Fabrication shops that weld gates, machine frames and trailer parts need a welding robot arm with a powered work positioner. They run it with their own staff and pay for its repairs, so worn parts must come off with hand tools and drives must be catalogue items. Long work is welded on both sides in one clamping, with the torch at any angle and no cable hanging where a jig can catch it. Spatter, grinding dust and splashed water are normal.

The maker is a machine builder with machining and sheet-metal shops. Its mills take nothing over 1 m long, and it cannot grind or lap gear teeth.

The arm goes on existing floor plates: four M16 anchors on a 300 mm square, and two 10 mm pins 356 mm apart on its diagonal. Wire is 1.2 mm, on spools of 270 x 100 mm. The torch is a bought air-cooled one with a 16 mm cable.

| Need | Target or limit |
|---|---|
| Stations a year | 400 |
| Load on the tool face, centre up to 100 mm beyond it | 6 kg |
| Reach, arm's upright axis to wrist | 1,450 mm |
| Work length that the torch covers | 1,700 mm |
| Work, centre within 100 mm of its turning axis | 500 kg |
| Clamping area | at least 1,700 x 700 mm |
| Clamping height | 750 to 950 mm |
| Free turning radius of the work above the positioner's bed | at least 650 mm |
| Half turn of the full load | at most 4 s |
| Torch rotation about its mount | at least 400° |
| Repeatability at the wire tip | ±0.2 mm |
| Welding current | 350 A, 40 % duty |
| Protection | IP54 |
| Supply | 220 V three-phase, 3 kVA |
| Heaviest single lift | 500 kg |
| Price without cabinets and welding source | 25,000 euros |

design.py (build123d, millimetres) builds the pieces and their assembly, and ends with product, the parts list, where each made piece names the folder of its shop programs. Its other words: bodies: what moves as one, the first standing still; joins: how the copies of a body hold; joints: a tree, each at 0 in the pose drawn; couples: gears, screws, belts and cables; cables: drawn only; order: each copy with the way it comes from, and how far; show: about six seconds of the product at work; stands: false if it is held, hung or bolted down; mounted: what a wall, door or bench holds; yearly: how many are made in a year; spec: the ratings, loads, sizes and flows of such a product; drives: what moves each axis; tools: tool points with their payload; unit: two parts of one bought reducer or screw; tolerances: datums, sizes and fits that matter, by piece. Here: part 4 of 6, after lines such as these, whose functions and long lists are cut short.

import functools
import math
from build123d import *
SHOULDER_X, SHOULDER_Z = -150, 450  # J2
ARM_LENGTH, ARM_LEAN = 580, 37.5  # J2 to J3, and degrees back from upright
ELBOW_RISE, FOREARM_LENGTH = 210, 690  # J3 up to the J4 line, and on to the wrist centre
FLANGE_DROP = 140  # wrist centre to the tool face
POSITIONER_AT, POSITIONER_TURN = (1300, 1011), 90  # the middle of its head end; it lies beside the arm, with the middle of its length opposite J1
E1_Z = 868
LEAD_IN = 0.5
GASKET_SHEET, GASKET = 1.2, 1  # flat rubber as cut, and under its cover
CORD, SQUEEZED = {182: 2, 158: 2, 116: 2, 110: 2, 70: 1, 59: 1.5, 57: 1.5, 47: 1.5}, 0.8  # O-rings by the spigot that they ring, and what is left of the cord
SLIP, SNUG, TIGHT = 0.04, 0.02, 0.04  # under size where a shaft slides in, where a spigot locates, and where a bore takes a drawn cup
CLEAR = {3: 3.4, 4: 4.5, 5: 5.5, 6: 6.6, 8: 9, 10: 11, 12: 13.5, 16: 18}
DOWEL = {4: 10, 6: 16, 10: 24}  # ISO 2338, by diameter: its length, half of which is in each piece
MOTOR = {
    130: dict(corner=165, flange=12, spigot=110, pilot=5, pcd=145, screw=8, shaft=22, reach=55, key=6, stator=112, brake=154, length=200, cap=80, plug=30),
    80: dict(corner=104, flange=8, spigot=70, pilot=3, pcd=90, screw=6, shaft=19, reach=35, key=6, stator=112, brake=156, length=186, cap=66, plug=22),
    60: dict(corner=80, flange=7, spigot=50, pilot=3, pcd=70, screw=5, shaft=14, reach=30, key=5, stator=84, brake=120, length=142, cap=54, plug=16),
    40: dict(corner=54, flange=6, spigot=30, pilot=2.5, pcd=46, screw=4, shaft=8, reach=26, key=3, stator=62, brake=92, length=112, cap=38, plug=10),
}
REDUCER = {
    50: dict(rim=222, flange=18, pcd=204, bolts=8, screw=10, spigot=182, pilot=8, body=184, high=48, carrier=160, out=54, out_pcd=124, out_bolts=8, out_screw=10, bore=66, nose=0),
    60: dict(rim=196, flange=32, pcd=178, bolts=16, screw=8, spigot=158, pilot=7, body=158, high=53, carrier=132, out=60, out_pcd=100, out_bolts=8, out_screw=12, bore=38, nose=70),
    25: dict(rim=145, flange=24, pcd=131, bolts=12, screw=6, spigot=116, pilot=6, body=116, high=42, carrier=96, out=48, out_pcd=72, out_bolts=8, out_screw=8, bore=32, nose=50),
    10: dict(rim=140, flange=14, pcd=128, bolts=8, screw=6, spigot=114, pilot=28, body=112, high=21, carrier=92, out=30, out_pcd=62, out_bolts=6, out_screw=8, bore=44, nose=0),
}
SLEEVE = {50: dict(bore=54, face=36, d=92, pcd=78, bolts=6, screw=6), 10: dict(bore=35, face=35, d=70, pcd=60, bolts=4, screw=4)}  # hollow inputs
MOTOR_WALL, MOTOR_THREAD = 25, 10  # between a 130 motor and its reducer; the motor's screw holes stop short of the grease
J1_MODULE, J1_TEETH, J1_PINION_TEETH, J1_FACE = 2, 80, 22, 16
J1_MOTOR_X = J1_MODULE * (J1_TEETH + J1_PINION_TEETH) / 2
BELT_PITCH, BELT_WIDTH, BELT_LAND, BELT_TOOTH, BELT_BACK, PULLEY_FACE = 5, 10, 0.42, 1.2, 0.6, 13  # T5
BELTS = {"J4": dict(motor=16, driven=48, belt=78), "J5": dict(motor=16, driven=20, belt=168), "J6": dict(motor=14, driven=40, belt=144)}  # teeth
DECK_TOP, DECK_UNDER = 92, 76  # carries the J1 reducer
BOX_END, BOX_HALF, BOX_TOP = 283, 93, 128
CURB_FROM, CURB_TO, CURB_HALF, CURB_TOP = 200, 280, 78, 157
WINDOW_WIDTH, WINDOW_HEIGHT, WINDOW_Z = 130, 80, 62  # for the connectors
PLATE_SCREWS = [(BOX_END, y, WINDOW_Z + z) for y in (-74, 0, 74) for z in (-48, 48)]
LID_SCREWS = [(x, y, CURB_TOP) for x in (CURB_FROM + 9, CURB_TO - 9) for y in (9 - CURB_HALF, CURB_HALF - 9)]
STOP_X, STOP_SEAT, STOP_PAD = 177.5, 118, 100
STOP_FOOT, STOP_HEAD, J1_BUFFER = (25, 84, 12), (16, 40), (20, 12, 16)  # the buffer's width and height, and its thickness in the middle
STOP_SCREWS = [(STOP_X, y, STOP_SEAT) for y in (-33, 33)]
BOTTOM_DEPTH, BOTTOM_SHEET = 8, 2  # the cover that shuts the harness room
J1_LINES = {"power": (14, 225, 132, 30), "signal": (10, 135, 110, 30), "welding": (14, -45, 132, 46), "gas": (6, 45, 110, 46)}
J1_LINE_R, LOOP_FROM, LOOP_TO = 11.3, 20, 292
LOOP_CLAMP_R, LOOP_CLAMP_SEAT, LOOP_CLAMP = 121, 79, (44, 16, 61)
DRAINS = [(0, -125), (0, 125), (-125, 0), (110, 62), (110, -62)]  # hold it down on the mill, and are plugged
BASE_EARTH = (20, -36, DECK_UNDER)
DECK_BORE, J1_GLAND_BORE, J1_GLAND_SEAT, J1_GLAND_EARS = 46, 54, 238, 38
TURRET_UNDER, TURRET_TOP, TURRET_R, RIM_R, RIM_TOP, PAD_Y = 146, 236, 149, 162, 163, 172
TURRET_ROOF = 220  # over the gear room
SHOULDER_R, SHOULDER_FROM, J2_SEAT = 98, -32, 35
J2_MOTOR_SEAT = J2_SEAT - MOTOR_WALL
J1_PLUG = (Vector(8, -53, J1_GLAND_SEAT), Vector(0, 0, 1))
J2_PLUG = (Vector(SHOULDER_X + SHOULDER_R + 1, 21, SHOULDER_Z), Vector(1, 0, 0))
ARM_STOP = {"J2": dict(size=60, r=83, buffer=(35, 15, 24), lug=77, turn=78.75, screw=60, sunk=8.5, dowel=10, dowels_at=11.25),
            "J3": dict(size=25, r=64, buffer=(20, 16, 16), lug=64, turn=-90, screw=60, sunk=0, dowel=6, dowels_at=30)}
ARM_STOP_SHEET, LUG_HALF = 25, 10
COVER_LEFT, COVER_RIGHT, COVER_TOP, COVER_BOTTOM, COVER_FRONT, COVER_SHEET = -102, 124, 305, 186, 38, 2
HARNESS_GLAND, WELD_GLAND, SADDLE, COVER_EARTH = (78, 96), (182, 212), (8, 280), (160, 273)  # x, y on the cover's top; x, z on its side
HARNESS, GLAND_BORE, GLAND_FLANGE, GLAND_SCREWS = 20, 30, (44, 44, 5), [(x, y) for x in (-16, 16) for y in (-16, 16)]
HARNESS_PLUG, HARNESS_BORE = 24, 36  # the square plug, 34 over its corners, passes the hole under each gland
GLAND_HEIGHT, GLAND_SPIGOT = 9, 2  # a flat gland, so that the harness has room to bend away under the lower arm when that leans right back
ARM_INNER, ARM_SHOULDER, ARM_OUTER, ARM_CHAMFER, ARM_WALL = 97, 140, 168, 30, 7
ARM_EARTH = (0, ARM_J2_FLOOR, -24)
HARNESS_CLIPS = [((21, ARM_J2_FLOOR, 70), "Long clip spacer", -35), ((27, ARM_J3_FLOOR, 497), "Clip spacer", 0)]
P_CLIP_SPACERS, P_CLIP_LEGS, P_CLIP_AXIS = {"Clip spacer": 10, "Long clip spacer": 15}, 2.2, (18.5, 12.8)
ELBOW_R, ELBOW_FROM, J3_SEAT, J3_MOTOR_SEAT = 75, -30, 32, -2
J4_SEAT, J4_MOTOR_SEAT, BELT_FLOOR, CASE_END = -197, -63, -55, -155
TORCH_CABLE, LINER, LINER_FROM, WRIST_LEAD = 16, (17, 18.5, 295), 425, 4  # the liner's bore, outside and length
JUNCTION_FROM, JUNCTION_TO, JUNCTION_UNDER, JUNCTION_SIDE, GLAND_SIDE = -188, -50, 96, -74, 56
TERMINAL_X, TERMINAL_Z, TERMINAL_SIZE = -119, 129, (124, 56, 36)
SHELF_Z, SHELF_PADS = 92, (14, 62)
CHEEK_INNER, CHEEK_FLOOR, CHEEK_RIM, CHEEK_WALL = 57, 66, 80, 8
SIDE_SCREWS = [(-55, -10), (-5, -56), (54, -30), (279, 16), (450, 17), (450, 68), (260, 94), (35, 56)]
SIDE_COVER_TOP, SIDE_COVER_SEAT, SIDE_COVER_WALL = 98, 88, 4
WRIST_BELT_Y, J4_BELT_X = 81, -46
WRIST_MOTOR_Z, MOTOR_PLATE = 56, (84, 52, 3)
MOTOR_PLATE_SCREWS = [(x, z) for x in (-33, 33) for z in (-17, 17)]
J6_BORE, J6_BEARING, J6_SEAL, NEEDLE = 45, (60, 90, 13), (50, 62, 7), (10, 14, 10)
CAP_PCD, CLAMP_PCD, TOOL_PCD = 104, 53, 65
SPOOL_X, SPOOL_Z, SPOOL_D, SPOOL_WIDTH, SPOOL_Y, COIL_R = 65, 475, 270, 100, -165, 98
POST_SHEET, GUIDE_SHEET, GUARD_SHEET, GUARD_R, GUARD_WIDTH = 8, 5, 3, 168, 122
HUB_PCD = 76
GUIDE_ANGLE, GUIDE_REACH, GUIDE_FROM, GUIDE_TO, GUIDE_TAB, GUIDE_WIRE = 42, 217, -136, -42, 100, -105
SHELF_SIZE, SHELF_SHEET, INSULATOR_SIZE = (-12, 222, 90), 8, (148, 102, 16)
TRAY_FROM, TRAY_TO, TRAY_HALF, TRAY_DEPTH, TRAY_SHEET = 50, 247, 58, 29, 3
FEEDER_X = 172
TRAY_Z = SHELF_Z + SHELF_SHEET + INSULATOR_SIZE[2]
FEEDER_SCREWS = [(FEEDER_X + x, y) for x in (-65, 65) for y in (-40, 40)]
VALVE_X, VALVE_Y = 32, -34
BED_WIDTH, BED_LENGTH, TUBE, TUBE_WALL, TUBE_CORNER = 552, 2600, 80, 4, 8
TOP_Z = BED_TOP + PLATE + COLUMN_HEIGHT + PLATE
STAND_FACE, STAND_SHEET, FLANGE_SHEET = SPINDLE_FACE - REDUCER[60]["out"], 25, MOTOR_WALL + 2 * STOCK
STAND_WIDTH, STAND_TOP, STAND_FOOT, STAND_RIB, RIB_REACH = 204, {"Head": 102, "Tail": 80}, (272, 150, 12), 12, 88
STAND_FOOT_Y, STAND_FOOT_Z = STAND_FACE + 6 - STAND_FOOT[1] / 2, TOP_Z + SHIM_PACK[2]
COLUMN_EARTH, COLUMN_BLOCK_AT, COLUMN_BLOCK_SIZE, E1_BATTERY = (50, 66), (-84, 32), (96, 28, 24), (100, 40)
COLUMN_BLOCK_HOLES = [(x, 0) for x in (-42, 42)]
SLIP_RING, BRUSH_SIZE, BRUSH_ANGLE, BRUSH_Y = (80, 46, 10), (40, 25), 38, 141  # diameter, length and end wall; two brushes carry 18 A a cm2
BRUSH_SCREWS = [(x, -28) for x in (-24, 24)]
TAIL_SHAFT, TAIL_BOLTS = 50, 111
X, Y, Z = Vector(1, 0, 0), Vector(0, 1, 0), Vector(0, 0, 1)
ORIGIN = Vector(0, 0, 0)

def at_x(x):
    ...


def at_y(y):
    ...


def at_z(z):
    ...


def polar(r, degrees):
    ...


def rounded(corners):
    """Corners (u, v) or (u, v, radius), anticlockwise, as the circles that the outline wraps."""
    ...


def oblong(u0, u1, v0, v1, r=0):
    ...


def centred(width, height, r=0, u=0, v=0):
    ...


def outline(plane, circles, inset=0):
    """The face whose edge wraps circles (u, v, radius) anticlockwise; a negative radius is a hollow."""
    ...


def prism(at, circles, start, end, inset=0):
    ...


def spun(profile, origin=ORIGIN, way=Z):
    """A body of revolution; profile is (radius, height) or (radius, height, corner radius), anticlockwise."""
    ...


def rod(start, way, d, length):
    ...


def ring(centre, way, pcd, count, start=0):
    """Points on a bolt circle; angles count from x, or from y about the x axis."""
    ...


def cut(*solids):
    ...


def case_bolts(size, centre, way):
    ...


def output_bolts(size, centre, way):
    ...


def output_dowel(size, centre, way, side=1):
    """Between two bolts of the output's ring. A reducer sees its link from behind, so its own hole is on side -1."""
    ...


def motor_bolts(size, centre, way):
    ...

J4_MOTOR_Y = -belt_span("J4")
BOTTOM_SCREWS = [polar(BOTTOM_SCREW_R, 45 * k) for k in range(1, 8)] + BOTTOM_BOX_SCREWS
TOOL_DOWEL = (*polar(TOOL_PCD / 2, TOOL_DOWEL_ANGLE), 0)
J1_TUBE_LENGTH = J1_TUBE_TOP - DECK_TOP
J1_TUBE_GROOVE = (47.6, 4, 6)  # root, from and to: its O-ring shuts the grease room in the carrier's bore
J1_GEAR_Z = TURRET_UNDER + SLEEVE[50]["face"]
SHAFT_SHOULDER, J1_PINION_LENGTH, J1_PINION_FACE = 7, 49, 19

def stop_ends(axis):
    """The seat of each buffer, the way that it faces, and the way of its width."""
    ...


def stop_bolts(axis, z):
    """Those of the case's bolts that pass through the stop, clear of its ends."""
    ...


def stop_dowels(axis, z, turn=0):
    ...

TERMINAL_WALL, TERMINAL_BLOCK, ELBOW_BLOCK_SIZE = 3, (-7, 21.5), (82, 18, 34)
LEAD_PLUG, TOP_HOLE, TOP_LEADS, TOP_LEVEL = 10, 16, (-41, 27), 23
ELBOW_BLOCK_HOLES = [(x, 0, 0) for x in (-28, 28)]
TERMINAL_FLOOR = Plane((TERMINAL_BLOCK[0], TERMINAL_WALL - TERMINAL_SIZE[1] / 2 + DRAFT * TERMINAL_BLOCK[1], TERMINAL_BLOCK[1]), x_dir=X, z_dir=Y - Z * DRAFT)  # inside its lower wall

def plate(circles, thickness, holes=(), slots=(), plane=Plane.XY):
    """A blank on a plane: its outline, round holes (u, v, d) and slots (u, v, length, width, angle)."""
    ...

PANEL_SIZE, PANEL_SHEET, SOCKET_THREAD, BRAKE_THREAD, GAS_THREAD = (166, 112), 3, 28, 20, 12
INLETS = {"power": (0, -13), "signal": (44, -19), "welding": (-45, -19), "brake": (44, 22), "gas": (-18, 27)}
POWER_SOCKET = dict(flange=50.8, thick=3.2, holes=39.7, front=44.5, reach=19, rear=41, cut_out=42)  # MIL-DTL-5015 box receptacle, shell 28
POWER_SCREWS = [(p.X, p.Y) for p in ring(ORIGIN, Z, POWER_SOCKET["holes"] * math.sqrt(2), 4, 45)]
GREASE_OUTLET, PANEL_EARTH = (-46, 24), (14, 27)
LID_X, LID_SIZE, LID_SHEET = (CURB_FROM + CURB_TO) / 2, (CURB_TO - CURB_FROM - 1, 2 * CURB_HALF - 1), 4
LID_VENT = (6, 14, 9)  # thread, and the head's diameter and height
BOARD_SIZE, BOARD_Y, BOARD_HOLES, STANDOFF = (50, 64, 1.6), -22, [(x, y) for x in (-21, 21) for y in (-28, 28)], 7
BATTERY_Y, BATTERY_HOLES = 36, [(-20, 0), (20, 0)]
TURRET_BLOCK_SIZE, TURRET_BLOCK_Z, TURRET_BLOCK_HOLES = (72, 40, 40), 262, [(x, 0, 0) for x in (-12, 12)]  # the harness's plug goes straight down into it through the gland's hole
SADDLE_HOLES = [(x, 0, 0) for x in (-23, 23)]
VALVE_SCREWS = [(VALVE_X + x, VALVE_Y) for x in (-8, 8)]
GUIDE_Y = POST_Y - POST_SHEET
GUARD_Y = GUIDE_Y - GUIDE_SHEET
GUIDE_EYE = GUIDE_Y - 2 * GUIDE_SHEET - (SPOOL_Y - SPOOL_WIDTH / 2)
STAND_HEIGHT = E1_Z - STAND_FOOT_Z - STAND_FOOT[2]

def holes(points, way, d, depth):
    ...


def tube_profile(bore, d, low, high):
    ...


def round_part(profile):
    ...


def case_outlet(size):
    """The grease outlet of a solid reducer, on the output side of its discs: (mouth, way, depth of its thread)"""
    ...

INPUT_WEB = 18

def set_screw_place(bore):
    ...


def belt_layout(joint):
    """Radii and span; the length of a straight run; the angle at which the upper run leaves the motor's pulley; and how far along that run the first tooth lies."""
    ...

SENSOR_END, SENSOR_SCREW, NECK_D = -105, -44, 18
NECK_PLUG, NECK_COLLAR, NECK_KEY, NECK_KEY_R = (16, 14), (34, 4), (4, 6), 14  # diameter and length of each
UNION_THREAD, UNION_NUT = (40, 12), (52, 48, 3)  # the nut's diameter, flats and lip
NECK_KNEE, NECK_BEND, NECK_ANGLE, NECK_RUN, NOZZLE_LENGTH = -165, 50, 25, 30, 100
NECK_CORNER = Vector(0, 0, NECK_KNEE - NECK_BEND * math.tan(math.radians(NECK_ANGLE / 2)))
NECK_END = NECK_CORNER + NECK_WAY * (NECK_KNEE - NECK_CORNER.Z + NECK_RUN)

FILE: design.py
def make_collision_sensor():
    """Its sprung seat and switch are inside it."""
    pilot, socket, bore, r, shoulder = (J6_BORE - SLIP) / 2, TORCH_CABLE / 2 + 0.25, NECK_PLUG[0] / 2, UNION_THREAD[0] / 2, SENSOR_END + UNION_THREAD[1]
    with BuildPart() as sensor:
        add(spun([(bore + LEAD_IN, SENSOR_END), (r - 1, SENSOR_END), (r, SENSOR_END + 1), (r, shoulder), (26, shoulder), (28, -91), (28, -88), (25, -86), (28, -83), (28, -80), (25, -78), (25, -75),
                  (50.5, -75, 2), (50.5, -44, 2), (40, -27), (40, -14), (46, -14, 1), (46, -1, 1), (44, 0), (pilot, 0), (pilot, 2.5), (pilot - 0.5, 3), (socket + 1, 3), (socket, 2), (socket, -24), (3, -24),
                  (3, SENSOR_END + NECK_PLUG[1] + 1), (bore, SENSOR_END + NECK_PLUG[1] + 1), (bore, SENSOR_END + LEAD_IN)]))
        holes(ring(ORIGIN, Z, TOOL_PCD, 6), Z, CLEAR[4], -SENSOR_SCREW)
        holes(ring((0, 0, SENSOR_SCREW), Z, TOOL_PCD, 6), Z, 8, 32)
        holes([TOOL_DOWEL], Z, 4 + SLIP, 5)
        holes([(0, NECK_KEY_R, SENSOR_END)], -Z, NECK_KEY[0], NECK_KEY[1] + 1)
    return sensor.part


def make_torch_neck():
    with BuildPart() as neck:
        with BuildLine() as path:
            FilletPolyline((0, 0, SENSOR_END), NECK_CORNER, NECK_END, radius=NECK_BEND)
        with BuildSketch(Plane.XY.offset(SENSOR_END)):
            Circle(NECK_D / 2)
            Circle(3, mode=Mode.SUBTRACT)
        sweep(path=path.line)
        add(spun(tube_profile(6, NECK_COLLAR[0], SENSOR_END - NECK_COLLAR[1], SENSOR_END)))
        add(spun(tube_profile(6, NECK_PLUG[0] - SNUG, SENSOR_END, SENSOR_END + NECK_PLUG[1])))
        add(rod((NECK_KEY_R, 0, SENSOR_END), Z, NECK_KEY[0] - SNUG / 2, NECK_KEY[1]))
    return neck.part


def make_torch_nut():
    (d, flats, lip), r = UNION_NUT, UNION_THREAD[0] / 2
    floor, top = SENSOR_END - NECK_COLLAR[1], SENSOR_END + UNION_THREAD[1] - 0.5
    with BuildPart() as nut:
        add(spun([(NECK_D / 2 + 0.5, floor - lip), (d / 2 - 1, floor - lip), (d / 2, floor - lip + 1), (d / 2, top), (r, top), (r, floor), (NECK_D / 2 + 0.5, floor)]))
        add(prism(at_z, centred(flats, d + 2), floor - lip, top), mode=Mode.INTERSECT)
    return nut.part


def make_torch_clamp():
    with BuildPart() as clamp:
        add(prism(at_z, [(0, 0, 14), (20, -5, 2), (20, 5, 2)], -137, -118))
        cut(rod((0, 0, -137), Z, NECK_D, 19), rod((16, -12, -127.5), Y, 4, 24))
    return clamp.part


def make_gas_nozzle():
    return round_part([(8.5, 0), (10, 0), (10, NOZZLE_LENGTH - 16), (8, NOZZLE_LENGTH), (6.8, NOZZLE_LENGTH), (8.5, NOZZLE_LENGTH - 16)])


def make_contact_tip():
    """With its gas diffuser."""
    return round_part([(3, 0), (8.5, 0), (8.5, 30), (5, 34), (5, 68), (4, 70), (4, 94), (2, 98), (0.7, 98), (0.7, 66), (3, 66)])


# The feeder stands on z = 0, with the wire along x, on the J4 axis.
FEEDER_WIRE, FEEDER_BACK = ELBOW_RISE - TRAY_Z - TRAY_SHEET, ARM_INNER - 11  # its motor, which is at welding voltage, passes the lower arm with this much air
ROLLS, ROLL_Z, ROLL_R = (-22, 40), FEEDER_WIRE - 20, 19.4


def make_feeder_body():
    """Foot, roll case, pressure arms with their pivots and two knobs, and motor."""
    w, back = FEEDER_WIRE, FEEDER_BACK
    top, motor_z = w + 17, w - 14
    with BuildPart() as feeder:
        plate(centred(146, 100, 6), 5, [(x - FEEDER_X, y, CLEAR[6]) for x, y in FEEDER_SCREWS])
        add(prism(at_y, centred(84, 14, 0, 0, 10), -14, 34))
        add(prism(at_y, rounded([(-77, 8, 26), (77, 8, 26), (77, top, 3), (-77, top, 3)]), -16, 33))
        cut(prism(at_y, rounded([(-69, 17, 19), (69, 17, 19), (69, w - 9, 3), (60.5, w - 9, 2), (60.5, w + 30), (-52, w + 30), (-52, w - 9, 2), (-69, w - 9, 3)]), -17, 12))
        add(prism(at_y, rounded([(-62, 24, 14), (62, 24, 14), (62, 44, 4), (-62, 44, 4)]), -10, 13))
        add(prism(at_y, oblong(-77, 77, top - 6, top + 8, 2), -13, 13))
        add(prism(at_y, oblong(sum(ROLLS) / 2 - 1, sum(ROLLS) / 2 + 1, top - 7, top + 9), -14, -9), mode=Mode.SUBTRACT)  # where the two arms meet
        for x in ROLLS:  # pressure rolls and their pins, and the pivots of the arms
            add([rod((x, -9, w + 14.6), Y, 28, 22), rod((x, -15, w + 14.6), Y, 9, 7), rod(((x + sum(ROLLS)) / 3, -15, top + 1), Y, 7, 3)])
        for x in (-64, 66):
            add(spun([(0, 0), (8, 0), (8, 20), (11, 24), (11, 52), (0, 52)], (x, 0, top), Z))
        add(prism(at_x, centred(28, 28, 4, 0, w), -110, -70))  # socket of the torch cable
        add(rod((70, 0, w), X, 22, 16))
        cut(rod((-110, 0, w), X, 3, 200), *(rod((x, 12, ROLL_Z), Y, 10.1, 18) for x in ROLLS))
        add(spun([(0, 33), (54, 33), (54, 48), (70, 52), (75, 58, 3), (75, back - 8, 6), (34, back - 3), (30, back), (0, back)], (0, 0, motor_z), Y))  # disc motor
        add([rod(p, Y, 9, 6) for p in ring((0, back - 8, motor_z), Y, 112, 6)])
    return feeder.part


def make_feed_roll():
    return round_part([(0, -29.8), (5, -29.8), (5, -11.8), (ROLL_R, -11.8), (ROLL_R, 8), (15, 8), (15, 12), (17, 12), (17, 23, 2), (0, 23)])

def make_gas_valve():
    with BuildPart() as valve:
        add(prism(at_z, centred(26, 22, 3), 0, 26))
        add(rod((0, -17, 16), Y, 14, 34))
        cut(rod((0, -17, 16), Y, 4, 34))
        holes([(x - VALVE_X, 0, 0) for x, y in VALVE_SCREWS], -Z, 4, 10)
    return valve.part


def make_valve_coil():
    return round_part([(0, 26), (12, 26), (12, 58, 2), (0, 58)])


HUB_FLANGE, HUB_D, SPOOL_BORE = 8, 50, 51  # for spools to ISO 544: bore 50.5 or more, up to 103 wide
SPOOL_START = GUARD_Y - GUARD_SHEET - SPOOL_Y
SPOOL_END = SPOOL_START + SPOOL_WIDTH
HUB_THREAD = (SPOOL_END - 16, SPOOL_END + 12)


def make_hub_spindle():
    with BuildPart() as spindle:
        add(spun([(0, 0), (46, 0), (46, HUB_FLANGE), (10, HUB_FLANGE), (10, 96), (15, 96), (15, 104), (0, 104)]))
        holes(ring(ORIGIN, Z, HUB_PCD, 4, 45), -Z, 6, HUB_FLANGE)
    return spindle.part


def make_spool_hub():
    with BuildPart() as hub:
        add(spun([(10.1, HUB_FLANGE), (30, HUB_FLANGE), (30, HUB_FLANGE + 2), (52, HUB_FLANGE + 2), (52, SPOOL_START), (HUB_D / 2, SPOOL_START), (HUB_D / 2, HUB_THREAD[0]), (24, HUB_THREAD[0]), (24, HUB_THREAD[1]),
                  (17, HUB_THREAD[1]), (17, 96), (10.1, 96)]))
        add(rod((0, -44.5, SPOOL_START), Z, 9, 12))  # driving pin
    return hub.part


def make_spool_nut():
    with BuildPart() as nut:
        with BuildSketch():
            Circle(38)
            with PolarLocations(56, 6):
                Circle(23, mode=Mode.SUBTRACT)
            Circle(24, mode=Mode.SUBTRACT)
        extrude(amount=16)
    return nut.part


def make_spool():
    """D270 spool."""
    r = SPOOL_D / 2
    with BuildPart() as spool:
        add(spun([(72, 0), (r, 0), (r, 5), (76, 5), (76, SPOOL_WIDTH - 5), (r, SPOOL_WIDTH - 5), (r, SPOOL_WIDTH), (81, SPOOL_WIDTH), (81, SPOOL_WIDTH - 2), (72, SPOOL_WIDTH - 2)]))
        add(spun(tube_profile(SPOOL_BORE, 60, 0, SPOOL_WIDTH - 14)))
        add([prism(at_z, oblong(28, 74, -2.5, 2.5), 0, 56).rotate(Axis.Z, 30 + 60 * k) for k in range(6)])
        add(rod((0, -44.5, 0), Z, 17, 56))
        cut(rod((0, -44.5, 0), Z, 10, 56))
    return spool.part


def make_wire_coil():
    return round_part(tube_profile(152, 2 * COIL_R, 5, SPOOL_WIDTH - 5))


def make_fitting(d, collar, height, bore, shank):
    """A panel socket or bulkhead fitting: its collar stands on z = 0 and its threaded shank points down."""
    return round_part([(bore / 2, -shank), (d / 2, -shank), (d / 2, 0), (collar / 2, 0), (collar / 2, 4), (collar / 2 - 2, 4), (collar / 2 - 2, height), (bore / 2, height)])


def make_socket(d, collar, height, bore):
    """Its contacts stand in an insert that closes the shank."""
    with BuildPart() as socket:
        add(make_fitting(d, collar, height, bore, 14))
        add(rod((0, 0, -14), Z, bore, 12))
    return socket.part


def make_power_socket():
    """Its flange stands on z = 0; its coupling thread is 1 3/4-18 UNS, and a rib in its mouth keys the plug."""
    s = POWER_SOCKET
    top = s["thick"] + s["reach"]
    with BuildPart() as socket:
        plate(centred(s["flange"], s["flange"], 4), s["thick"], [(x, y, 3.7) for x, y in POWER_SCREWS])
        add([rod((0, 0, -14), Z, s["rear"], 14), rod(ORIGIN, Z, s["front"], top)])
        cut(rod((0, 0, 6), Z, s["front"] - 7, top) - prism(at_z, centred(3, 4, 0, 0, s["front"] / 2 - 3.5), 0, top))
    return socket.part


def make_o_ring(bore):
    with BuildPart() as o_ring:
        Torus((bore + CORD[bore]) / 2, CORD[bore] / 2)
    return o_ring.part


WASHER = {5: (5.3, 15, 2), 6: (6.4, 12, 1.6), 8: (8.4, 16, 1.6), 12: (13, 24, 2.5)}  # DIN 7349 for M5, and ISO 7089
NUT = {4: (7, 3.2), 5: (8, 4.7)}  # ISO 4032


def make_washer(size):
    return round_part(tube_profile(*WASHER[size][:2], 0, WASHER[size][2]))


def make_dowel(d):
    r, end, length = d / 2, d / 10, DOWEL[d]
    return round_part([(0, 0), (r - end, 0), (r, end), (r, length - end), (r - end, length), (0, length)])


def make_earth_lug():
    with BuildPart() as lug:
        plate([(0, 0, 5), (15, 0, 2.5)], 1, [(0, 0, 5.3)])
        add(rod((9, 0, 2.6), X, 4.4, 8))
    return lug.part


WELD_CABLE, HOSE = J1_LINES["welding"][0], J1_LINES["gas"][0]
GROMMET_LINES = {"welding": 4, "gas": -8}


def make_grommet():
    """It snaps into the turret's cover, and grips the welding cable and the hose."""
    r = GLAND_BORE / 2
    with BuildPart() as grommet:
        add(spun([(0, -6), (r - 1, -6), (r + 1, -COVER_SHEET - 1), (r + 1, -COVER_SHEET), (r, -COVER_SHEET), (r, 0), (22, 0), (22, 5, 2), (15, 9), (13.5, 17), (0, 17)]))
        cut(*(rod((x, 0, -6), Z, J1_LINES[line][0], 23) for line, x in GROMMET_LINES.items()))
    return grommet.part


def make_harness_gland():
    """Split, so that it closes round a harness that has its plugs on; its seal grips the sheath."""
    with BuildPart() as gland:
        plate(centred(*GLAND_FLANGE[:2], 5), GLAND_FLANGE[2], [(x, y, CLEAR[4]) for x, y in GLAND_SCREWS])
        add(spun([(0, -GLAND_SPIGOT), (HARNESS_BORE / 2 - 0.2, -GLAND_SPIGOT), (HARNESS_BORE / 2 - 0.2, 0), (17, 0), (17, GLAND_HEIGHT, 2), (0, GLAND_HEIGHT)]))
        cut(rod((0, 0, -GLAND_SPIGOT), Z, HARNESS, GLAND_SPIGOT + GLAND_HEIGHT))
    return gland.part


def in_j1_tube(line):
    return polar(J1_LINE_R, LOOP_FROM + J1_LINES[line][1])


def make_j1_gland():
    """Split. It turns with the turret, shuts the guard tube's mouth, and keeps the four lines off its edge"""
    with BuildPart() as gland:
        plate([(0, -J1_GLAND_EARS, 7), (0, 0, J1_GLAND_BORE / 2 + 4), (0, J1_GLAND_EARS, 7), (0, 0, J1_GLAND_BORE / 2 + 4)], 5, [(0, side * J1_GLAND_EARS, CLEAR[4]) for side in (-1, 1)])
        add(rod((0, 0, -5), Z, J1_GLAND_BORE - 0.2, 14))
        cut(*(rod((*in_j1_tube(line), -5), Z, J1_LINES[line][0], 14) for line in J1_LINES))
    return gland.part


def make_deck_bush():
    """z = 0 is the underside of the deck"""
    return round_part([(19, -2, 1.5), (26, -2), (26, 0), (DECK_BORE / 2, 0), (DECK_BORE / 2, 10), (19, 10, 2)])


def make_vent_plug():
    d, head, high = LID_VENT
    return round_part([(0, -LID_SHEET), (d / 2, -LID_SHEET), (d / 2, 0), (head / 2, 0), (head / 2, high, 1), (0, high)])


def make_blanking_plug():
    return round_part([(0, -9), (3.6, -9), (4, -7), (4, 0), (6, 0), (6, 2, 1), (0, 2)])


def make_loop_clamp():
    """It hangs from z = 0, with the loop's radius along x"""
    width, length, height = LOOP_CLAMP
    with BuildPart() as clamp:
        add(prism(at_z, centred(width, length, 3), -height, 0))
        cut(rod(ORIGIN, -Z, CLEAR[6], height), *(rod((r - LOOP_CLAMP_R, -length / 2, z - LOOP_CLAMP_SEAT), Y, d, length) for d, angle, r, z in J1_LINES.values()))
    return clamp.part


GREASE_ELBOW = (14, 0, -24)  # where its hose starts


def make_grease_elbow():
    reach, y, drop = GREASE_ELBOW
    with BuildPart() as fitting:
        add(spun([(0, drop - 5), (5.5, drop - 5), (5.5, 0), (3, 0), (3, 6), (0, 6)]))
        add(rod((0, 0, drop), X, 9.6, reach))
        cut(rod((0, 0, drop - 1.6), Z, 3, 7.6 - drop), rod((0, 0, drop), X, 4, reach))
    return fitting.part


def make_grease_outlet():
    """A bulkhead fitting with its cap on."""
    with BuildPart() as outlet:
        add(make_fitting(GAS_THREAD, 18, 14, 6, 14))
        add(rod((0, 0, 8), Z, 16, 10))
    return outlet.part


ELBOW_LEADS, ELBOW_LEAD_R = (*[WRIST_LEAD] * 4, 4.5, 4), 8  # four to the wrist's motors, one to the feeder, one to the valve


def make_lead_gland():
    """Slit to each hole, so that it closes round leads that have their plugs on."""
    r = GLAND_BORE / 2
    with BuildPart() as gland:
        add(spun([(0, -8), (r - 0.5, -8), (r, -7), (r, 0), (21, 0), (21, 4, 2), (0, 4)]))
        cut(*(rod((*polar(ELBOW_LEAD_R, 60 * k), -8), Z, d, 12) for k, d in enumerate(ELBOW_LEADS)))
    return gland.part


LEAD = 6  # of the J3 and J4 motors


def make_lead_grommet(hole, leads):
    r, wall = hole / 2, TERMINAL_WALL
    with BuildPart() as grommet:
        add(spun([(0, -wall - 2), (r - 0.5, -wall - 2), (r + 0.8, -wall - 0.5), (r + 0.8, -wall), (r, -wall), (r, 0), (r + 2, 0), (r + 2, 2, 1), (0, 2)]))
        holes([(x, 0, 2) for x in leads], Z, LEAD, wall + 4)
    return grommet.part


def make_harness_clip():
    """DIN 3016, with its rubber liner; the screw is on z."""
    (x, z), r = P_CLIP_AXIS, HARNESS / 2
    with BuildPart() as clip:
        add(prism(at_z, rounded([(x, -7.5), (x, 7.5), (-7.5, 7.5, 6), (-7.5, -7.5, 6)]), 0, P_CLIP_LEGS))
        add(rod((x, -8.7, z), Y, 2 * z - 0.2, 17.4))
        cut(rod((x, -9, z), Y, 2 * r, 18), rod(ORIGIN, Z, 6.4, P_CLIP_LEGS))
    return clip.part


def make_clip_spacer(length):
    return round_part(tube_profile(6.4, 14, 0, length))


SADDLE_LINES, SADDLE_HEIGHT = {"welding": -6, "gas": 8}, 8


def make_saddle_clamp():
    with BuildPart() as saddle:
        add(prism(at_y, rounded([(-30, 0), (30, 0), (30, 2), (14, 2, 2), (14, 17, 8), (-16, 17, 8), (-16, 2, 2), (-30, 2)]), -8, 8))
        cut(*(rod((x, -8, SADDLE_HEIGHT), Y, J1_LINES[line][0], 16) for line, x in SADDLE_LINES.items()))
        holes(SADDLE_HOLES, -Z, CLEAR[4], 2)
    return saddle.part


CLIP_CABLE, CLIP_HOSE, CLIP_HEIGHT = 17, -12, 9


def make_cable_clip():
    with BuildPart() as clip:
        add(prism(at_y, rounded([(-19, 0), (27, 0), (27, 18, 8), (8, 18, 2), (8, 6), (-6, 6), (-6, 15, 2), (-19, 15, 5)]), -8, 8))
        cut(rod((CLIP_CABLE, -8, CLIP_HEIGHT), Y, WELD_CABLE + 0.4, 16), rod((CLIP_HOSE, -8, CLIP_HEIGHT), Y, 6.4, 16), rod(ORIGIN, Z, CLEAR[6], 6))
    return clip.part


# The sockets of the connector blocks, by the cable that each takes: (mouth, way, size)
SOCKET_DEPTH = 6
TURRET_SOCKETS = {"power": ((-36, 10, 30), -X, 16), "signal": ((-36, -10, 30), -X, 16), "J2 power": ((-36, 10, 12), -X, 14), "J2 encoder": ((-36, -10, 12), -X, 14),
                  "J1 power": ((36, -8, 12), X, 14), "J1 encoder": ((36, -8, 30), X, 14), "earth": ((36, 11, 21), X, 6),
                  "harness": ((0, 20, COVER_RIGHT - COVER_SHEET - HARNESS_GLAND[1]), Y, HARNESS_PLUG)}
ELBOW_SOCKETS = {"harness": ((-26, 9, 17), Y, HARNESS_PLUG), **{k: ((x, 9, z), Y, LEAD_PLUG) for k, (x, z) in enumerate(((-2, 22), (12, 22), (26, 22), (26, 10), (12, 10), (-2, 10)))},
                 **{f"J3 {part}": ((41, 0, z), X, LEAD_PLUG) for part, z in (("power", 10), ("encoder", 22))},
                 **{f"J4 {part}": ((x - TERMINAL_BLOCK[0], -2.5, ELBOW_BLOCK_SIZE[2]), Z, LEAD_PLUG) for part, x in zip(("encoder", "power"), TOP_LEADS)}}
E1_SOCKETS = {"power in": ((-28, 0, 24), Z, 16), "signal in": ((-9, 0, 24), Z, 16), "encoder": ((9, 0, 24), Z, 14), "power": ((28, 0, 24), Z, 16),
              "battery": ((14, 14, 9), Y, 6), "earth": ((28, 14, 9), Y, 6)}


def socket_block(size, sockets):
    """It stands on z = 0. One corner of each socket is cut off, as its key."""
    add(prism(at_z, centred(*size[:2], 2), 0, size[2]))
    for mouth, way, across in sockets.values():
        h = across / 2
        cut(Solid.extrude(outline(Plane(mouth, z_dir=way), rounded([(-h, -h), (h, -h), (h, h - 2), (h - 2, h), (-h, h)])), -way * SOCKET_DEPTH))


def make_turret_block():
    with BuildPart() as block:
        socket_block(TURRET_BLOCK_SIZE, TURRET_SOCKETS)
        holes(TURRET_BLOCK_HOLES, -Z, 4, 10)
    return block.part


def make_elbow_block():
    with BuildPart() as block:
        socket_block(ELBOW_BLOCK_SIZE, ELBOW_SOCKETS)
        holes(ELBOW_BLOCK_HOLES, -Z, 4, 8.5)
    return block.part


def column_block_screws():
    return [(x, y, COLUMN_BLOCK_SIZE[2]) for x, y in COLUMN_BLOCK_HOLES]


def make_e1_supply_socket():
    with BuildPart() as block:
        socket_block(COLUMN_BLOCK_SIZE, E1_SOCKETS)
        holes(column_block_screws(), Z, CLEAR[4], COLUMN_BLOCK_SIZE[2])
    return block.part


RETURN_SOCKETS = [(x, 0, COLUMN_BLOCK_SIZE[2]) for x in (-18, 18)]


def make_earth_terminal():
    """Two bayonet sockets: for the brushes' lead, and for the return cable."""
    with BuildPart() as block:
        socket_block(COLUMN_BLOCK_SIZE, {})
        holes(RETURN_SOCKETS, Z, WELD_CABLE, 18)
        holes(column_block_screws(), Z, CLEAR[4], COLUMN_BLOCK_SIZE[2])
    return block.part


def make_battery_holder():
    with BuildPart() as holder:
        plate(centred(48, 36, 3), 3, [(x, y, CLEAR[3]) for x, y in BATTERY_HOLES])
        add(prism(at_z, centred(33, 42, 3), 0, 14))
        cut(prism(at_z, centred(29, 38, 2), 3, 14))
        for side in (-1, 1):  # sprung catches over the cells
            cut(prism(at_z, centred(4, 18, 0, side * 15.5), 3, 14))
            add(prism(at_y, rounded([(side * x, z) for x, z in ((14.5, 3), (16, 3), (16, 20), (14.7, 20), (13.7, 18), (14.5, 18))][::side]), -8, 8))
    return holder.part


def make_battery():
    with BuildPart() as battery:
        add(prism(at_z, centred(29, 38, 2), 3, 18))
    return battery.part


def make_board_spacer():
    return round_part(tube_profile(3.2, 6, 0, STANDOFF))


LOCK_SCREW_Z = 46


def make_tail_bearing_housing():
    with BuildPart() as housing:
        plate(centred(143, 143, 15), 18, [(p.X, p.Y, CLEAR[12]) for p in ring(ORIGIN, Z, TAIL_BOLTS * math.sqrt(2), 4, 45)])
        add(spun([(0, 18), (56, 18), (52, 40), (0, 40)]))
        cut(spun([(0, 0), (42, 0), (42, 10), (31.35, 10), (31.35, 15.9), (38.1, 22), (31.35, 28.1), (31.35, 34), (42, 34), (42, 40), (0, 40)]))
    return housing.part


def make_tail_bearing_ring():
    with BuildPart() as inner:
        add(spun([(TAIL_SHAFT / 2, 3), (31.25, 3), (31.25, 16), (38, 22), (31.25, 28), (31.25, 54.6), (TAIL_SHAFT / 2, 54.6)]))
        cut(rod((0, 0, LOCK_SCREW_Z), Y, 8, 40))
    return inner.part


BRUSH_LENGTH = 40


def brush_box(side, grow, start, end):
    """A brush's section, between two radii from the spindle's axis."""
    way = Vector(side * math.sin(math.radians(BRUSH_ANGLE)), 0, -math.cos(math.radians(BRUSH_ANGLE)))
    plane = Plane(Z * STAND_HEIGHT + way * start, x_dir=Y, z_dir=way)
    return Solid.extrude(outline(plane, centred(BRUSH_SIZE[1] + 2 * grow, BRUSH_SIZE[0] + 2 * grow)), way * (end - start))


def make_brush_holder():
    r = SLIP_RING[0] / 2
    with BuildPart() as holder:
        plate(oblong(-32, 32, -36, 14, 4), 6, [(x, y, CLEAR[6]) for x, y in BRUSH_SCREWS])
        add(prism(at_z, centred(32, 24, 3), 0, STAND_HEIGHT - r - 14))
        add([brush_box(side, 3, r + 4, r + BRUSH_LENGTH) for side in (-1, 1)])
        cut(*(brush_box(side, 0, r, r + BRUSH_LENGTH - 8) for side in (-1, 1)))
    return holder.part


def make_earth_brush():
    """The one on +x."""
    r = SLIP_RING[0] / 2
    with BuildPart() as brush:
        add(brush_box(1, 0, r - 8, r + BRUSH_LENGTH - 8))
        cut(rod((0, -20, STAND_HEIGHT), Y, 2 * r, 40))
    return brush.part


# ================================================================ where the pieces go, in the order of assembly
WORLD = Location()
SHOULDER = Pos(SHOULDER_X, 0, SHOULDER_Z)
ARM = SHOULDER * Rot(0, ARM_LEAN, 0)
ELBOW = Pos((ARM * Pos(0, 0, ARM_LENGTH)).position)
J4_LINE = ELBOW * Pos(0, 0, ELBOW_RISE)
WRIST = J4_LINE * Pos(-FOREARM_LENGTH, 0, 0)
TOOL = WRIST * Pos(0, 0, -FLANGE_DROP)
FEEDER = ELBOW * Pos(FEEDER_X, 0, TRAY_Z + TRAY_SHEET)
BED = Pos(*POSITIONER_AT, 0) * Rot(0, 0, POSITIONER_TURN)
HEAD_END, TAIL_END = BED, BED * Pos(0, BED_LENGTH, 0) * Rot(0, 0, 180)  # y runs inward from each end
COPIES = {}  # piece: (body, place) for each copy
JOINS = []


def facing(origin, z, x=None):
    z = Vector(z)
    return Plane(Vector(origin), x_dir=(Y if abs(z.X) > 0.9 else X) if x is None else x, z_dir=z).location


def point(frame, *xyz):
    return (frame * Pos(*xyz)).position


def toward(frame, way):
    return point(frame, Vector(way)) - frame.position


def lay(piece, body, *places):
    """Adds copies of a piece, and gives their names."""
    known = COPIES.setdefault(piece, [])
    known += [(body, place) for place in places]
    return [f"{piece}-{k + 1}" for k in range(len(known) - len(places), len(known))]


def put(names, way=Z, travel=100, frame=WORLD, **more):
    return {"put": names, "from": list(toward(frame, way)), "travel": travel, **more}


def joined(names, how, *others):
    JOINS.extend([name, other, how] for name in names for other in others)
    return names


def screws(d, length, body, frame, points, way, travel=None):
    """Socket cap screws, with their heads seated at the points. Each goes in with thread-locker, as do the set screws."""
    return put(lay(f"Screw M{d}x{length}", body, *(frame * facing(p, way) for p in points)), way, travel or length + 30, frame)


def washed(d, length, body, frame, points, way, travel=None):
    return [put(lay(f"Washer M{d}", body, *(frame * facing(p, way) for p in points)), way, 20, frame), screws(d, length, body, frame, lifted(points, way, WASHER[d][2]), way, travel)]


def o_ring(bore, body, place, way):
    """In the step of a seat whose mouth is at the place."""
    return put(lay(f"O-ring {bore}", body, place * Pos(-way * SQUEEZED * CORD[bore] / 2)), way, 20, place)


def earth(body, place):
    """A lug under a screw that holds nothing else."""
    return [put(lay("Earth lug", body, place), Z, 20, place), screws(5, 8, body, place, [(0, 0, 1)], Z)]


def bolted(d, length, body, frame, points, way, grip):
    """Screws through sheet, with nuts behind it."""
    return [screws(d, length, body, frame, points, way), put(lay(f"Nut M{d}", body, *(frame * facing(p, -way) for p in lifted(points, -way, grip))), -way, 10, frame)]


def earth_stud(body, place, sheet):
    """A lug on the inside of a sheet, under a nut that holds nothing else."""
    screw, nut = bolted(5, 12, body, place, [(0, 0, -sheet)], -Z, sheet + 1)
    return [screw, put(lay("Earth lug", body, place), Z, 20, place), nut]


def dowel(d, body, frame, at, way, host, travel=20):
    """Pressed half into its host."""
    return put(joined(lay(f"Dowel {d}", body, frame * facing(Vector(at) - way * DOWEL[d] / 2, way)), "press", host), way, travel, frame)


def output_pin(size, body, place, carrier):
    return dowel(6, body, place, *output_dowel(size, (0, 0, REDUCER[size]["out"]), Z, -1), Z, carrier)


def buffers(piece, body, frame, seats, stop):
    """Bonded to the ends of a stop; they only ever press on them."""
    return [put(joined(lay(piece, body, frame * facing(at, way, across)), "glue", stop), way, 10, frame) for at, way, across in seats]


def harness_gland(body, place, travel=30):
    return put(lay("Harness gland", body, place), Z, travel, place)


def harness_clip(place, spacer):
    height = P_CLIP_SPACERS[spacer]
    return [put(lay(spacer, "lower arm", place * Pos(0, 0, -height)), Y, 70), put(lay("Harness clip", "lower arm", place), Y, 70),
            screws(6, height + 10, "lower arm", place, [(0, 0, P_CLIP_LEGS)], Z, 80)]


def lifted(points, way, by):
    return [Vector(p) + way * by for p in points]


def group(name, steps, way=Z, travel=100, frame=WORLD):
    """What is built aside, and then goes in as one."""
    return [{"group": name, "steps": steps}, put([f"@{name}"], way, travel, frame)]


def motor(size, body, axis, place, turn=0):
    fixed = [name for part in ("stator", "brake", "encoder") for name in lay(f"Servo {size} {part}", body, place)]
    return fixed + lay(f"Servo {size} rotor", f"{axis} rotor", place * Rot(0, 0, turn))


def bearing(name, outer_body, inner_body, place):
    return lay(f"{name} outer ring", outer_body, place) + lay(f"{name} inner ring", inner_body, place)


def solid_drive(axis, size, motor_size, body, output_body, reducer, motor_place, case_screw, motor_screw):
    """A solid cycloidal reducer on one side of a wall, and its motor on the other. Some of its screws also hold the axis's stop, if it has one."""
    u, m = REDUCER[size], MOTOR[motor_size]
    carrier, (mouth, way, depth) = reducer * Rot(0, 0, CARRIER_TURN.get(axis, 0)), case_outlet(size)
    unit = lay(f"Reducer {size} case", body, reducer) + lay(f"Reducer {size} carrier", output_body, carrier) + lay(f"Reducer {size} input gear", f"{axis} rotor", motor_place)
    bolts, stop = case_bolts(size, (0, 0, u["flange"]), Z), []
    if axis in ARM_STOP:
        sizes = ARM_STOP[axis]
        on_case = Pos(0, 0, u["flange"]) * Rot(0, 0, sizes["turn"])
        bolts, place = [p for p in bolts if all((p - point(on_case, q)).length > 1 for q in stop_bolts(axis, 0))], reducer * on_case
        stop = [*(dowel(sizes["dowel"], body, place, at, Z, unit[0]) for at in stop_dowels(axis, 0)),
                *group(f"{axis} stop", [put(lay(f"{axis} stop", body, place)), *buffers(f"{axis} buffer", body, place, stop_ends(axis), f"{axis} stop-1")], Z, 40, reducer),
                screws(u["screw"], sizes["screw"], body, place, stop_bolts(axis, ARM_STOP_SHEET - sizes["sunk"]), Z)]
    return [o_ring(u["spigot"], body, reducer, Z), put(unit, Z, 120, reducer),
            *plugs(body, reducer, [(mouth + way * (7 - depth), way)]), output_pin(size, output_body, carrier, unit[1]),
            screws(u["screw"], case_screw, body, reducer, bolts, Z), *stop,
            o_ring(m["spigot"], body, motor_place, -Z), put(motor(motor_size, body, axis, motor_place), -Z, 200, motor_place),
            screws(m["screw"], motor_screw, body, motor_place, motor_bolts(motor_size, (0, 0, -m["flange"]), Z), -Z, 200),
            screws(6, 30, f"{axis} rotor", motor_place, [(0, 0, m["reach"] + INPUT_WEB)], Z, 80),
            put(joined(lay(f"Sealing cap {u['bore']}", output_body, reducer * Pos(0, 0, u["out"] + 6)), "press", unit[1]), Z, 30, reducer)]


def motor_phase(joint):
    """The angle of the motor's pulley at which its grooves take the belt's teeth."""
    small, large, span, run, leaves, first = belt_layout(joint)
    return math.degrees(leaves + (BELT_PITCH - first) / small)


def pulley(teeth, bore, body, place):
    return [put(lay(f"Pulley {teeth}T bore {bore}", body, place), Z, 40, place),
            put(lay("Set screw", body, place * facing(set_screw_place(bore), Y)), Y, 12, place)]


def wrist_belt(axis, side, motor_x, driven):
    """The steps that fit motor, pulleys and belt in a cheek; driven are those for the pulley on the wrist."""
    way, centre = Y * side, Vector(motor_x, 0, WRIST_MOTOR_Z)
    line = Vector(-motor_x, 0, -WRIST_MOTOR_Z).normalized()
    belt, seat_place = WRIST * facing(centre + way * WRIST_BELT_Y, way, line), WRIST * facing(centre + way * CHEEK_FLOOR, way)
    turn = motor_phase(axis) + X.get_signed_angle(line, way)
    unit = [put(motor(40, "forearm", axis, seat_place * Rot(0, 0, 180 * (side < 0)), turn - 180 * (side < 0))),
            put(lay("Motor plate", "forearm", seat_place), Z, 40, seat_place),
            screws(4, 8, "forearm", seat_place, motor_bolts(40, (0, 0, MOTOR_PLATE[2]), Z), Z),
            *pulley(BELTS[axis]["motor"], 8, f"{axis} rotor", belt * Rot(0, 0, motor_phase(axis)))]
    return [*group(f"{axis} motor", unit, way, 140),
            screws(4, 10, "forearm", seat_place, [(x, y, MOTOR_PLATE[2]) for x, y in MOTOR_PLATE_SCREWS], Z), *driven,
            {"put": lay(f"{axis} belt", "forearm", belt), "in_place": "wound"},  # an endless belt, slipped on while the motor is slack
            put(lay("Side gasket", "forearm", WRIST * facing((0, side * CHEEK_RIM + GASKET * (side > 0), 0), -Y)), way, 30),
            put(lay("Right side cover" if side > 0 else "Left side cover", "forearm", WRIST), way, 40),
            screws(4, 16, "forearm", WRIST, [(x, side * SIDE_COVER_SEAT, z) for x, z in SIDE_SCREWS], way)]


def plugs(body, frame, ports):
    return [put(lay("Grease plug", body, frame * Plane(mouth - way, z_dir=way).location), way, 15, frame) for mouth, way in ports]


def panel_fitting(piece, nut, body, place, sheet):
    return [put(lay(piece, body, place), Z, 40, place), put(lay(nut, body, place * facing((0, 0, -sheet), -Z)), -Z, 30, place)]


CARRIER_TURN = {"J2": ARM_LEAN, "J3": ARM_LEAN}
J1_REDUCER, J1_MOTOR = facing((0, 0, TURRET_UNDER), -Z), facing((J1_MOTOR_X, 0, TURRET_TOP), -Z, Y)
J2_REDUCER, J2_MOTOR = SHOULDER * facing((0, J2_SEAT, 0), Y), SHOULDER * facing((0, J2_MOTOR_SEAT, 0), Y, -X)
J3_REDUCER, J3_MOTOR = ELBOW * facing((0, J3_SEAT, 0), Y), ELBOW * facing((0, J3_MOTOR_SEAT, 0), Y, -Z)
J4_REDUCER, J4_MOTOR = J4_LINE * facing((J4_SEAT, 0, 0), -X), J4_LINE * facing((J4_MOTOR_SEAT, J4_MOTOR_Y, 0), X, -Y)
E1_REDUCER, E1_MOTOR = HEAD_END * facing((0, STAND_FACE, E1_Z), Y), HEAD_END * facing((0, STAND_FACE - MOTOR_WALL, E1_Z), Y)
J1_PINION_TURN = 180 / J1_PINION_TEETH
J4_BELT = J4_LINE * facing((J4_BELT_X, J4_MOTOR_Y, 0), X)
J4_INPUT, J5_INPUT, J6_INPUT = J4_LINE * facing(ORIGIN, X), WRIST * facing(ORIGIN, Y), WRIST * facing(ORIGIN, -Y)
MESHED = Rot(0, 0, -90)  # a tooth of the J6 gear in a gap of its pinion
PANEL, LID = facing((BOX_END + GASKET, 0, WINDOW_Z), X), Pos(LID_X, 0, CURB_TOP + GASKET)
BASE_LUG, ARM_LUG, COLUMN_LUG = facing(BASE_EARTH, -Z, -Y), ARM * facing(ARM_EARTH, Y, Z), HEAD_END * facing((*COLUMN_EARTH, TOP_Z), Z, Vector(*polar(1, 160)))
PANEL_LUG, COVER_LUG = PANEL * facing((*PANEL_EARTH, 0), -Z, Vector(*polar(1, 200))), facing((COVER_EARTH[0], COVER_RIGHT - COVER_SHEET, COVER_EARTH[1]), -Y, -X)
GREASE_PORT = Pos(*output_dowel(50, (0, 0, DECK_TOP), Z, -1))
SPOOL = facing((SPOOL_X, GUARD_Y - GUARD_SHEET, SPOOL_Z), -Y)
GUIDE = facing((SPOOL_X, GUIDE_Y, SPOOL_Z), -Y) * Rot(0, 0, GUIDE_ANGLE)
GUIDE_FITTING = GUIDE * facing((GUIDE_REACH + 2 * GUIDE_SHEET, GUIDE_WIRE, 2 * GUIDE_SHEET + GUIDE_EYE), X)
TURRET_BLOCK = facing((HARNESS_GLAND[0], COVER_RIGHT - COVER_SHEET, TURRET_BLOCK_Z), -Y)
GROMMET, SADDLE_CLAMP = (facing((x, COVER_RIGHT, z), Y) for x, z in (WELD_GLAND, SADDLE))
P_CLIPS = [ARM * facing(Vector(at) + Y * P_CLIP_SPACERS[spacer], Y, -X) * Rot(0, 0, turn) for at, spacer, turn in HARNESS_CLIPS]
TERMINAL = ELBOW * facing((TERMINAL_X, JUNCTION_SIDE - GASKET, TERMINAL_Z), -Y)

ELBOW_BLOCK = TERMINAL * TERMINAL_FLOOR.location
COLUMN_BLOCK, E1_CELL = Pos(*COLUMN_BLOCK_AT, TOP_Z), HEAD_END * Pos(*E1_BATTERY, TOP_Z)
VALVE = ELBOW * Pos(VALVE_X, VALVE_Y, SHELF_Z + SHELF_SHEET)
BRUSH = TAIL_END * Pos(0, BRUSH_Y, STAND_FOOT_Z + STAND_FOOT[2])


def first_axis():
    pinion = J1_MOTOR * Rot(0, 0, J1_PINION_TURN + 90) * facing((0, 0, SHAFT_SHOULDER + J1_PINION_LENGTH), -Z)
    reducer = [put(lay("Reducer 50 case", "turret", J1_REDUCER) + lay("Reducer 50 carrier", "frame", J1_REDUCER) + lay("Reducer 50 sleeve", "J1 input", J1_REDUCER)),
               output_pin(50, "frame", J1_REDUCER, "Reducer 50 carrier-1"),
               put(lay("J1 gear", "J1 input", Pos(0, 0, J1_GEAR_Z)), Z, 30),
               screws(6, 20, "J1 input", WORLD, ring((0, 0, J1_GEAR_Z + J1_FACE - 2), Z, SLEEVE[50]["pcd"], SLEEVE[50]["bolts"]), Z)]
    turret = [put(lay("Turret", "turret", WORLD)),
              put(joined(lay("J1 seal", "turret", facing((0, 0, TURRET_ROOF + 8), -Z)), "press", "Turret-1"), -Z, 100),
              o_ring(REDUCER[50]["spigot"], "turret", J1_REDUCER, Z), *group("J1 reducer", reducer, -Z, 100),
              screws(10, 35, "turret", J1_REDUCER, case_bolts(50, (0, 0, REDUCER[50]["flange"]), Z), Z)]
    drive = [put(motor(130, "turret", "J1", J1_MOTOR, J1_PINION_TURN + 90)),
             put(lay("J1 pinion", "J1 rotor", pinion), -Z, 70),
             put(lay("End washer", "J1 rotor", pinion * Pos(0, 0, -3)), -Z, 20),
             screws(6, 16, "J1 rotor", pinion, [(0, 0, -3)], -Z)]
    power = PANEL * Pos(*INLETS["power"], PANEL_SHEET)
    panel = [put(lay("Connector plate", "frame", PANEL)),
             put(lay("Power socket", "frame", power), X, 40), screws(3, 6, "frame", power, [(x, y, POWER_SOCKET["thick"]) for x, y in POWER_SCREWS], Z),
             *(step for line, nut in (("signal", "Socket nut"), ("welding", "Socket nut"), ("brake", "Brake socket nut"))
               for step in panel_fitting(f"{line.capitalize()} socket", nut, "frame", PANEL * Pos(*INLETS[line], PANEL_SHEET), PANEL_SHEET)),
             *(step for name, at in (("Gas inlet", INLETS["gas"]), ("Grease outlet", GREASE_OUTLET)) for step in panel_fitting(name, "Fitting nut", "frame", PANEL * Pos(*at, PANEL_SHEET), PANEL_SHEET)),
             *earth_stud("frame", PANEL_LUG, PANEL_SHEET)]
    block, clamp, bottom = Pos(STOP_X, 0, STOP_SEAT), Rot(0, 0, LOOP_TO) * Pos(LOOP_CLAMP_R, 0, LOOP_CLAMP_SEAT), BOTTOM_DEPTH - GASKET - BOTTOM_SHEET
    seats = [(((J1_BUFFER[0] - STOP_FOOT[0]) / 2, side * STOP_HEAD[0] / 2, STOP_HEAD[1] - J1_BUFFER[1] / 2), Y * side, X) for side in (-1, 1)]
    stop = [put(lay("Stop block", "frame", block)), *buffers("Buffer", "frame", block, seats, "Stop block-1")]
    tube = [put(lay("J1 guard tube", "frame", Pos(0, 0, DECK_TOP))),
            {"put": lay("O-ring 47", "frame", Pos(0, 0, DECK_TOP + sum(J1_TUBE_GROOVE[1:]) / 2)), "from": [0, 0, 1], "travel": J1_TUBE_LENGTH}]
    board = LID * facing((0, BOARD_Y, -STANDOFF), -Z)
    lid = [put(lay("Battery lid", "frame", LID)), put(lay("Vent plug", "frame", LID * Pos(0, 0, LID_SHEET)), Z, 20),
           put(lay("Board spacer", "frame", *(board * Pos(x, y, -STANDOFF) for x, y in BOARD_HOLES)), -Z, 20),
           put(lay("Battery board", "frame", board), -Z, 20),
           screws(3, 12, "frame", board, [(x, y, BOARD_SIZE[2]) for x, y in BOARD_HOLES], Z),
           put([name for piece in ("Battery holder", "Battery") for name in lay(piece, "frame", LID * facing((0, BATTERY_Y, 0), -Z))], -Z, 30),
           screws(3, 6, "frame", LID, [(x, y + BATTERY_Y, -3) for x, y in BATTERY_HOLES], -Z)]
    return [put(lay("Base", "frame", WORLD)), *earth("frame", BASE_LUG),
            put(joined(lay("Deck plug", "frame", *(Pos(x, y, DECK_TOP - 4) for x, y in DRAINS)), "press", "Base-1"), Z, 70),
            put(joined(lay("Deck bush", "frame", Pos(0, 0, DECK_UNDER)), "press", "Base-1"), -Z, 90), *group("guard tube", tube, Z, 80),
            *group("J1 stop", stop, Z, 50), screws(10, 30, "frame", WORLD, lifted(STOP_SCREWS, Z, STOP_FOOT[2]), Z),
            put(lay("Panel gasket", "frame", PANEL * Pos(0, 0, -GASKET)), X, 20),
            *group("connectors", panel, X, 60), screws(5, 12, "frame", WORLD, lifted(PLATE_SCREWS, X, GASKET + PANEL_SHEET), X),
            put(lay("Lid gasket", "frame", LID * Pos(0, 0, -GASKET)), Z, 20),
            *group("battery", lid, Z, 50), screws(5, 12, "frame", WORLD, lifted(LID_SCREWS, Z, GASKET + LID_SHEET), Z),
            *group("turret", turret, Z, 200), *plugs("turret", WORLD, [J1_PLUG, J2_PLUG]),
            screws(10, 35, "frame", WORLD, output_bolts(50, (0, 0, DECK_UNDER), Z), -Z, 120),
            put(lay("Grease elbow", "frame", GREASE_PORT), -Z, 100),
            put(lay("J1 gland", "turret", Pos(0, 0, J1_GLAND_SEAT)), Z, 40), screws(4, 10, "turret", WORLD, [(0, side * J1_GLAND_EARS, J1_GLAND_SEAT + 5) for side in (-1, 1)], Z),
            put(lay("Loop clamp", "frame", clamp), -Z, 90), screws(6, 70, "frame", clamp, [(0, 0, -LOOP_CLAMP[2])], -Z),
            put(lay("Bottom gasket", "frame", Pos(0, 0, bottom + BOTTOM_SHEET)), -Z, 20), put(lay("Bottom cover", "frame", Pos(0, 0, bottom)), -Z, 20),
            screws(4, 10, "frame", WORLD, [(x, y, bottom) for x, y in BOTTOM_SCREWS], -Z),
            o_ring(MOTOR[130]["spigot"], "turret", J1_MOTOR, -Z), *group("J1 motor", drive, Z, 420),
            screws(8, 20, "turret", J1_MOTOR, motor_bolts(130, (0, 0, -MOTOR[130]["flange"]), Z), -Z, 220)]
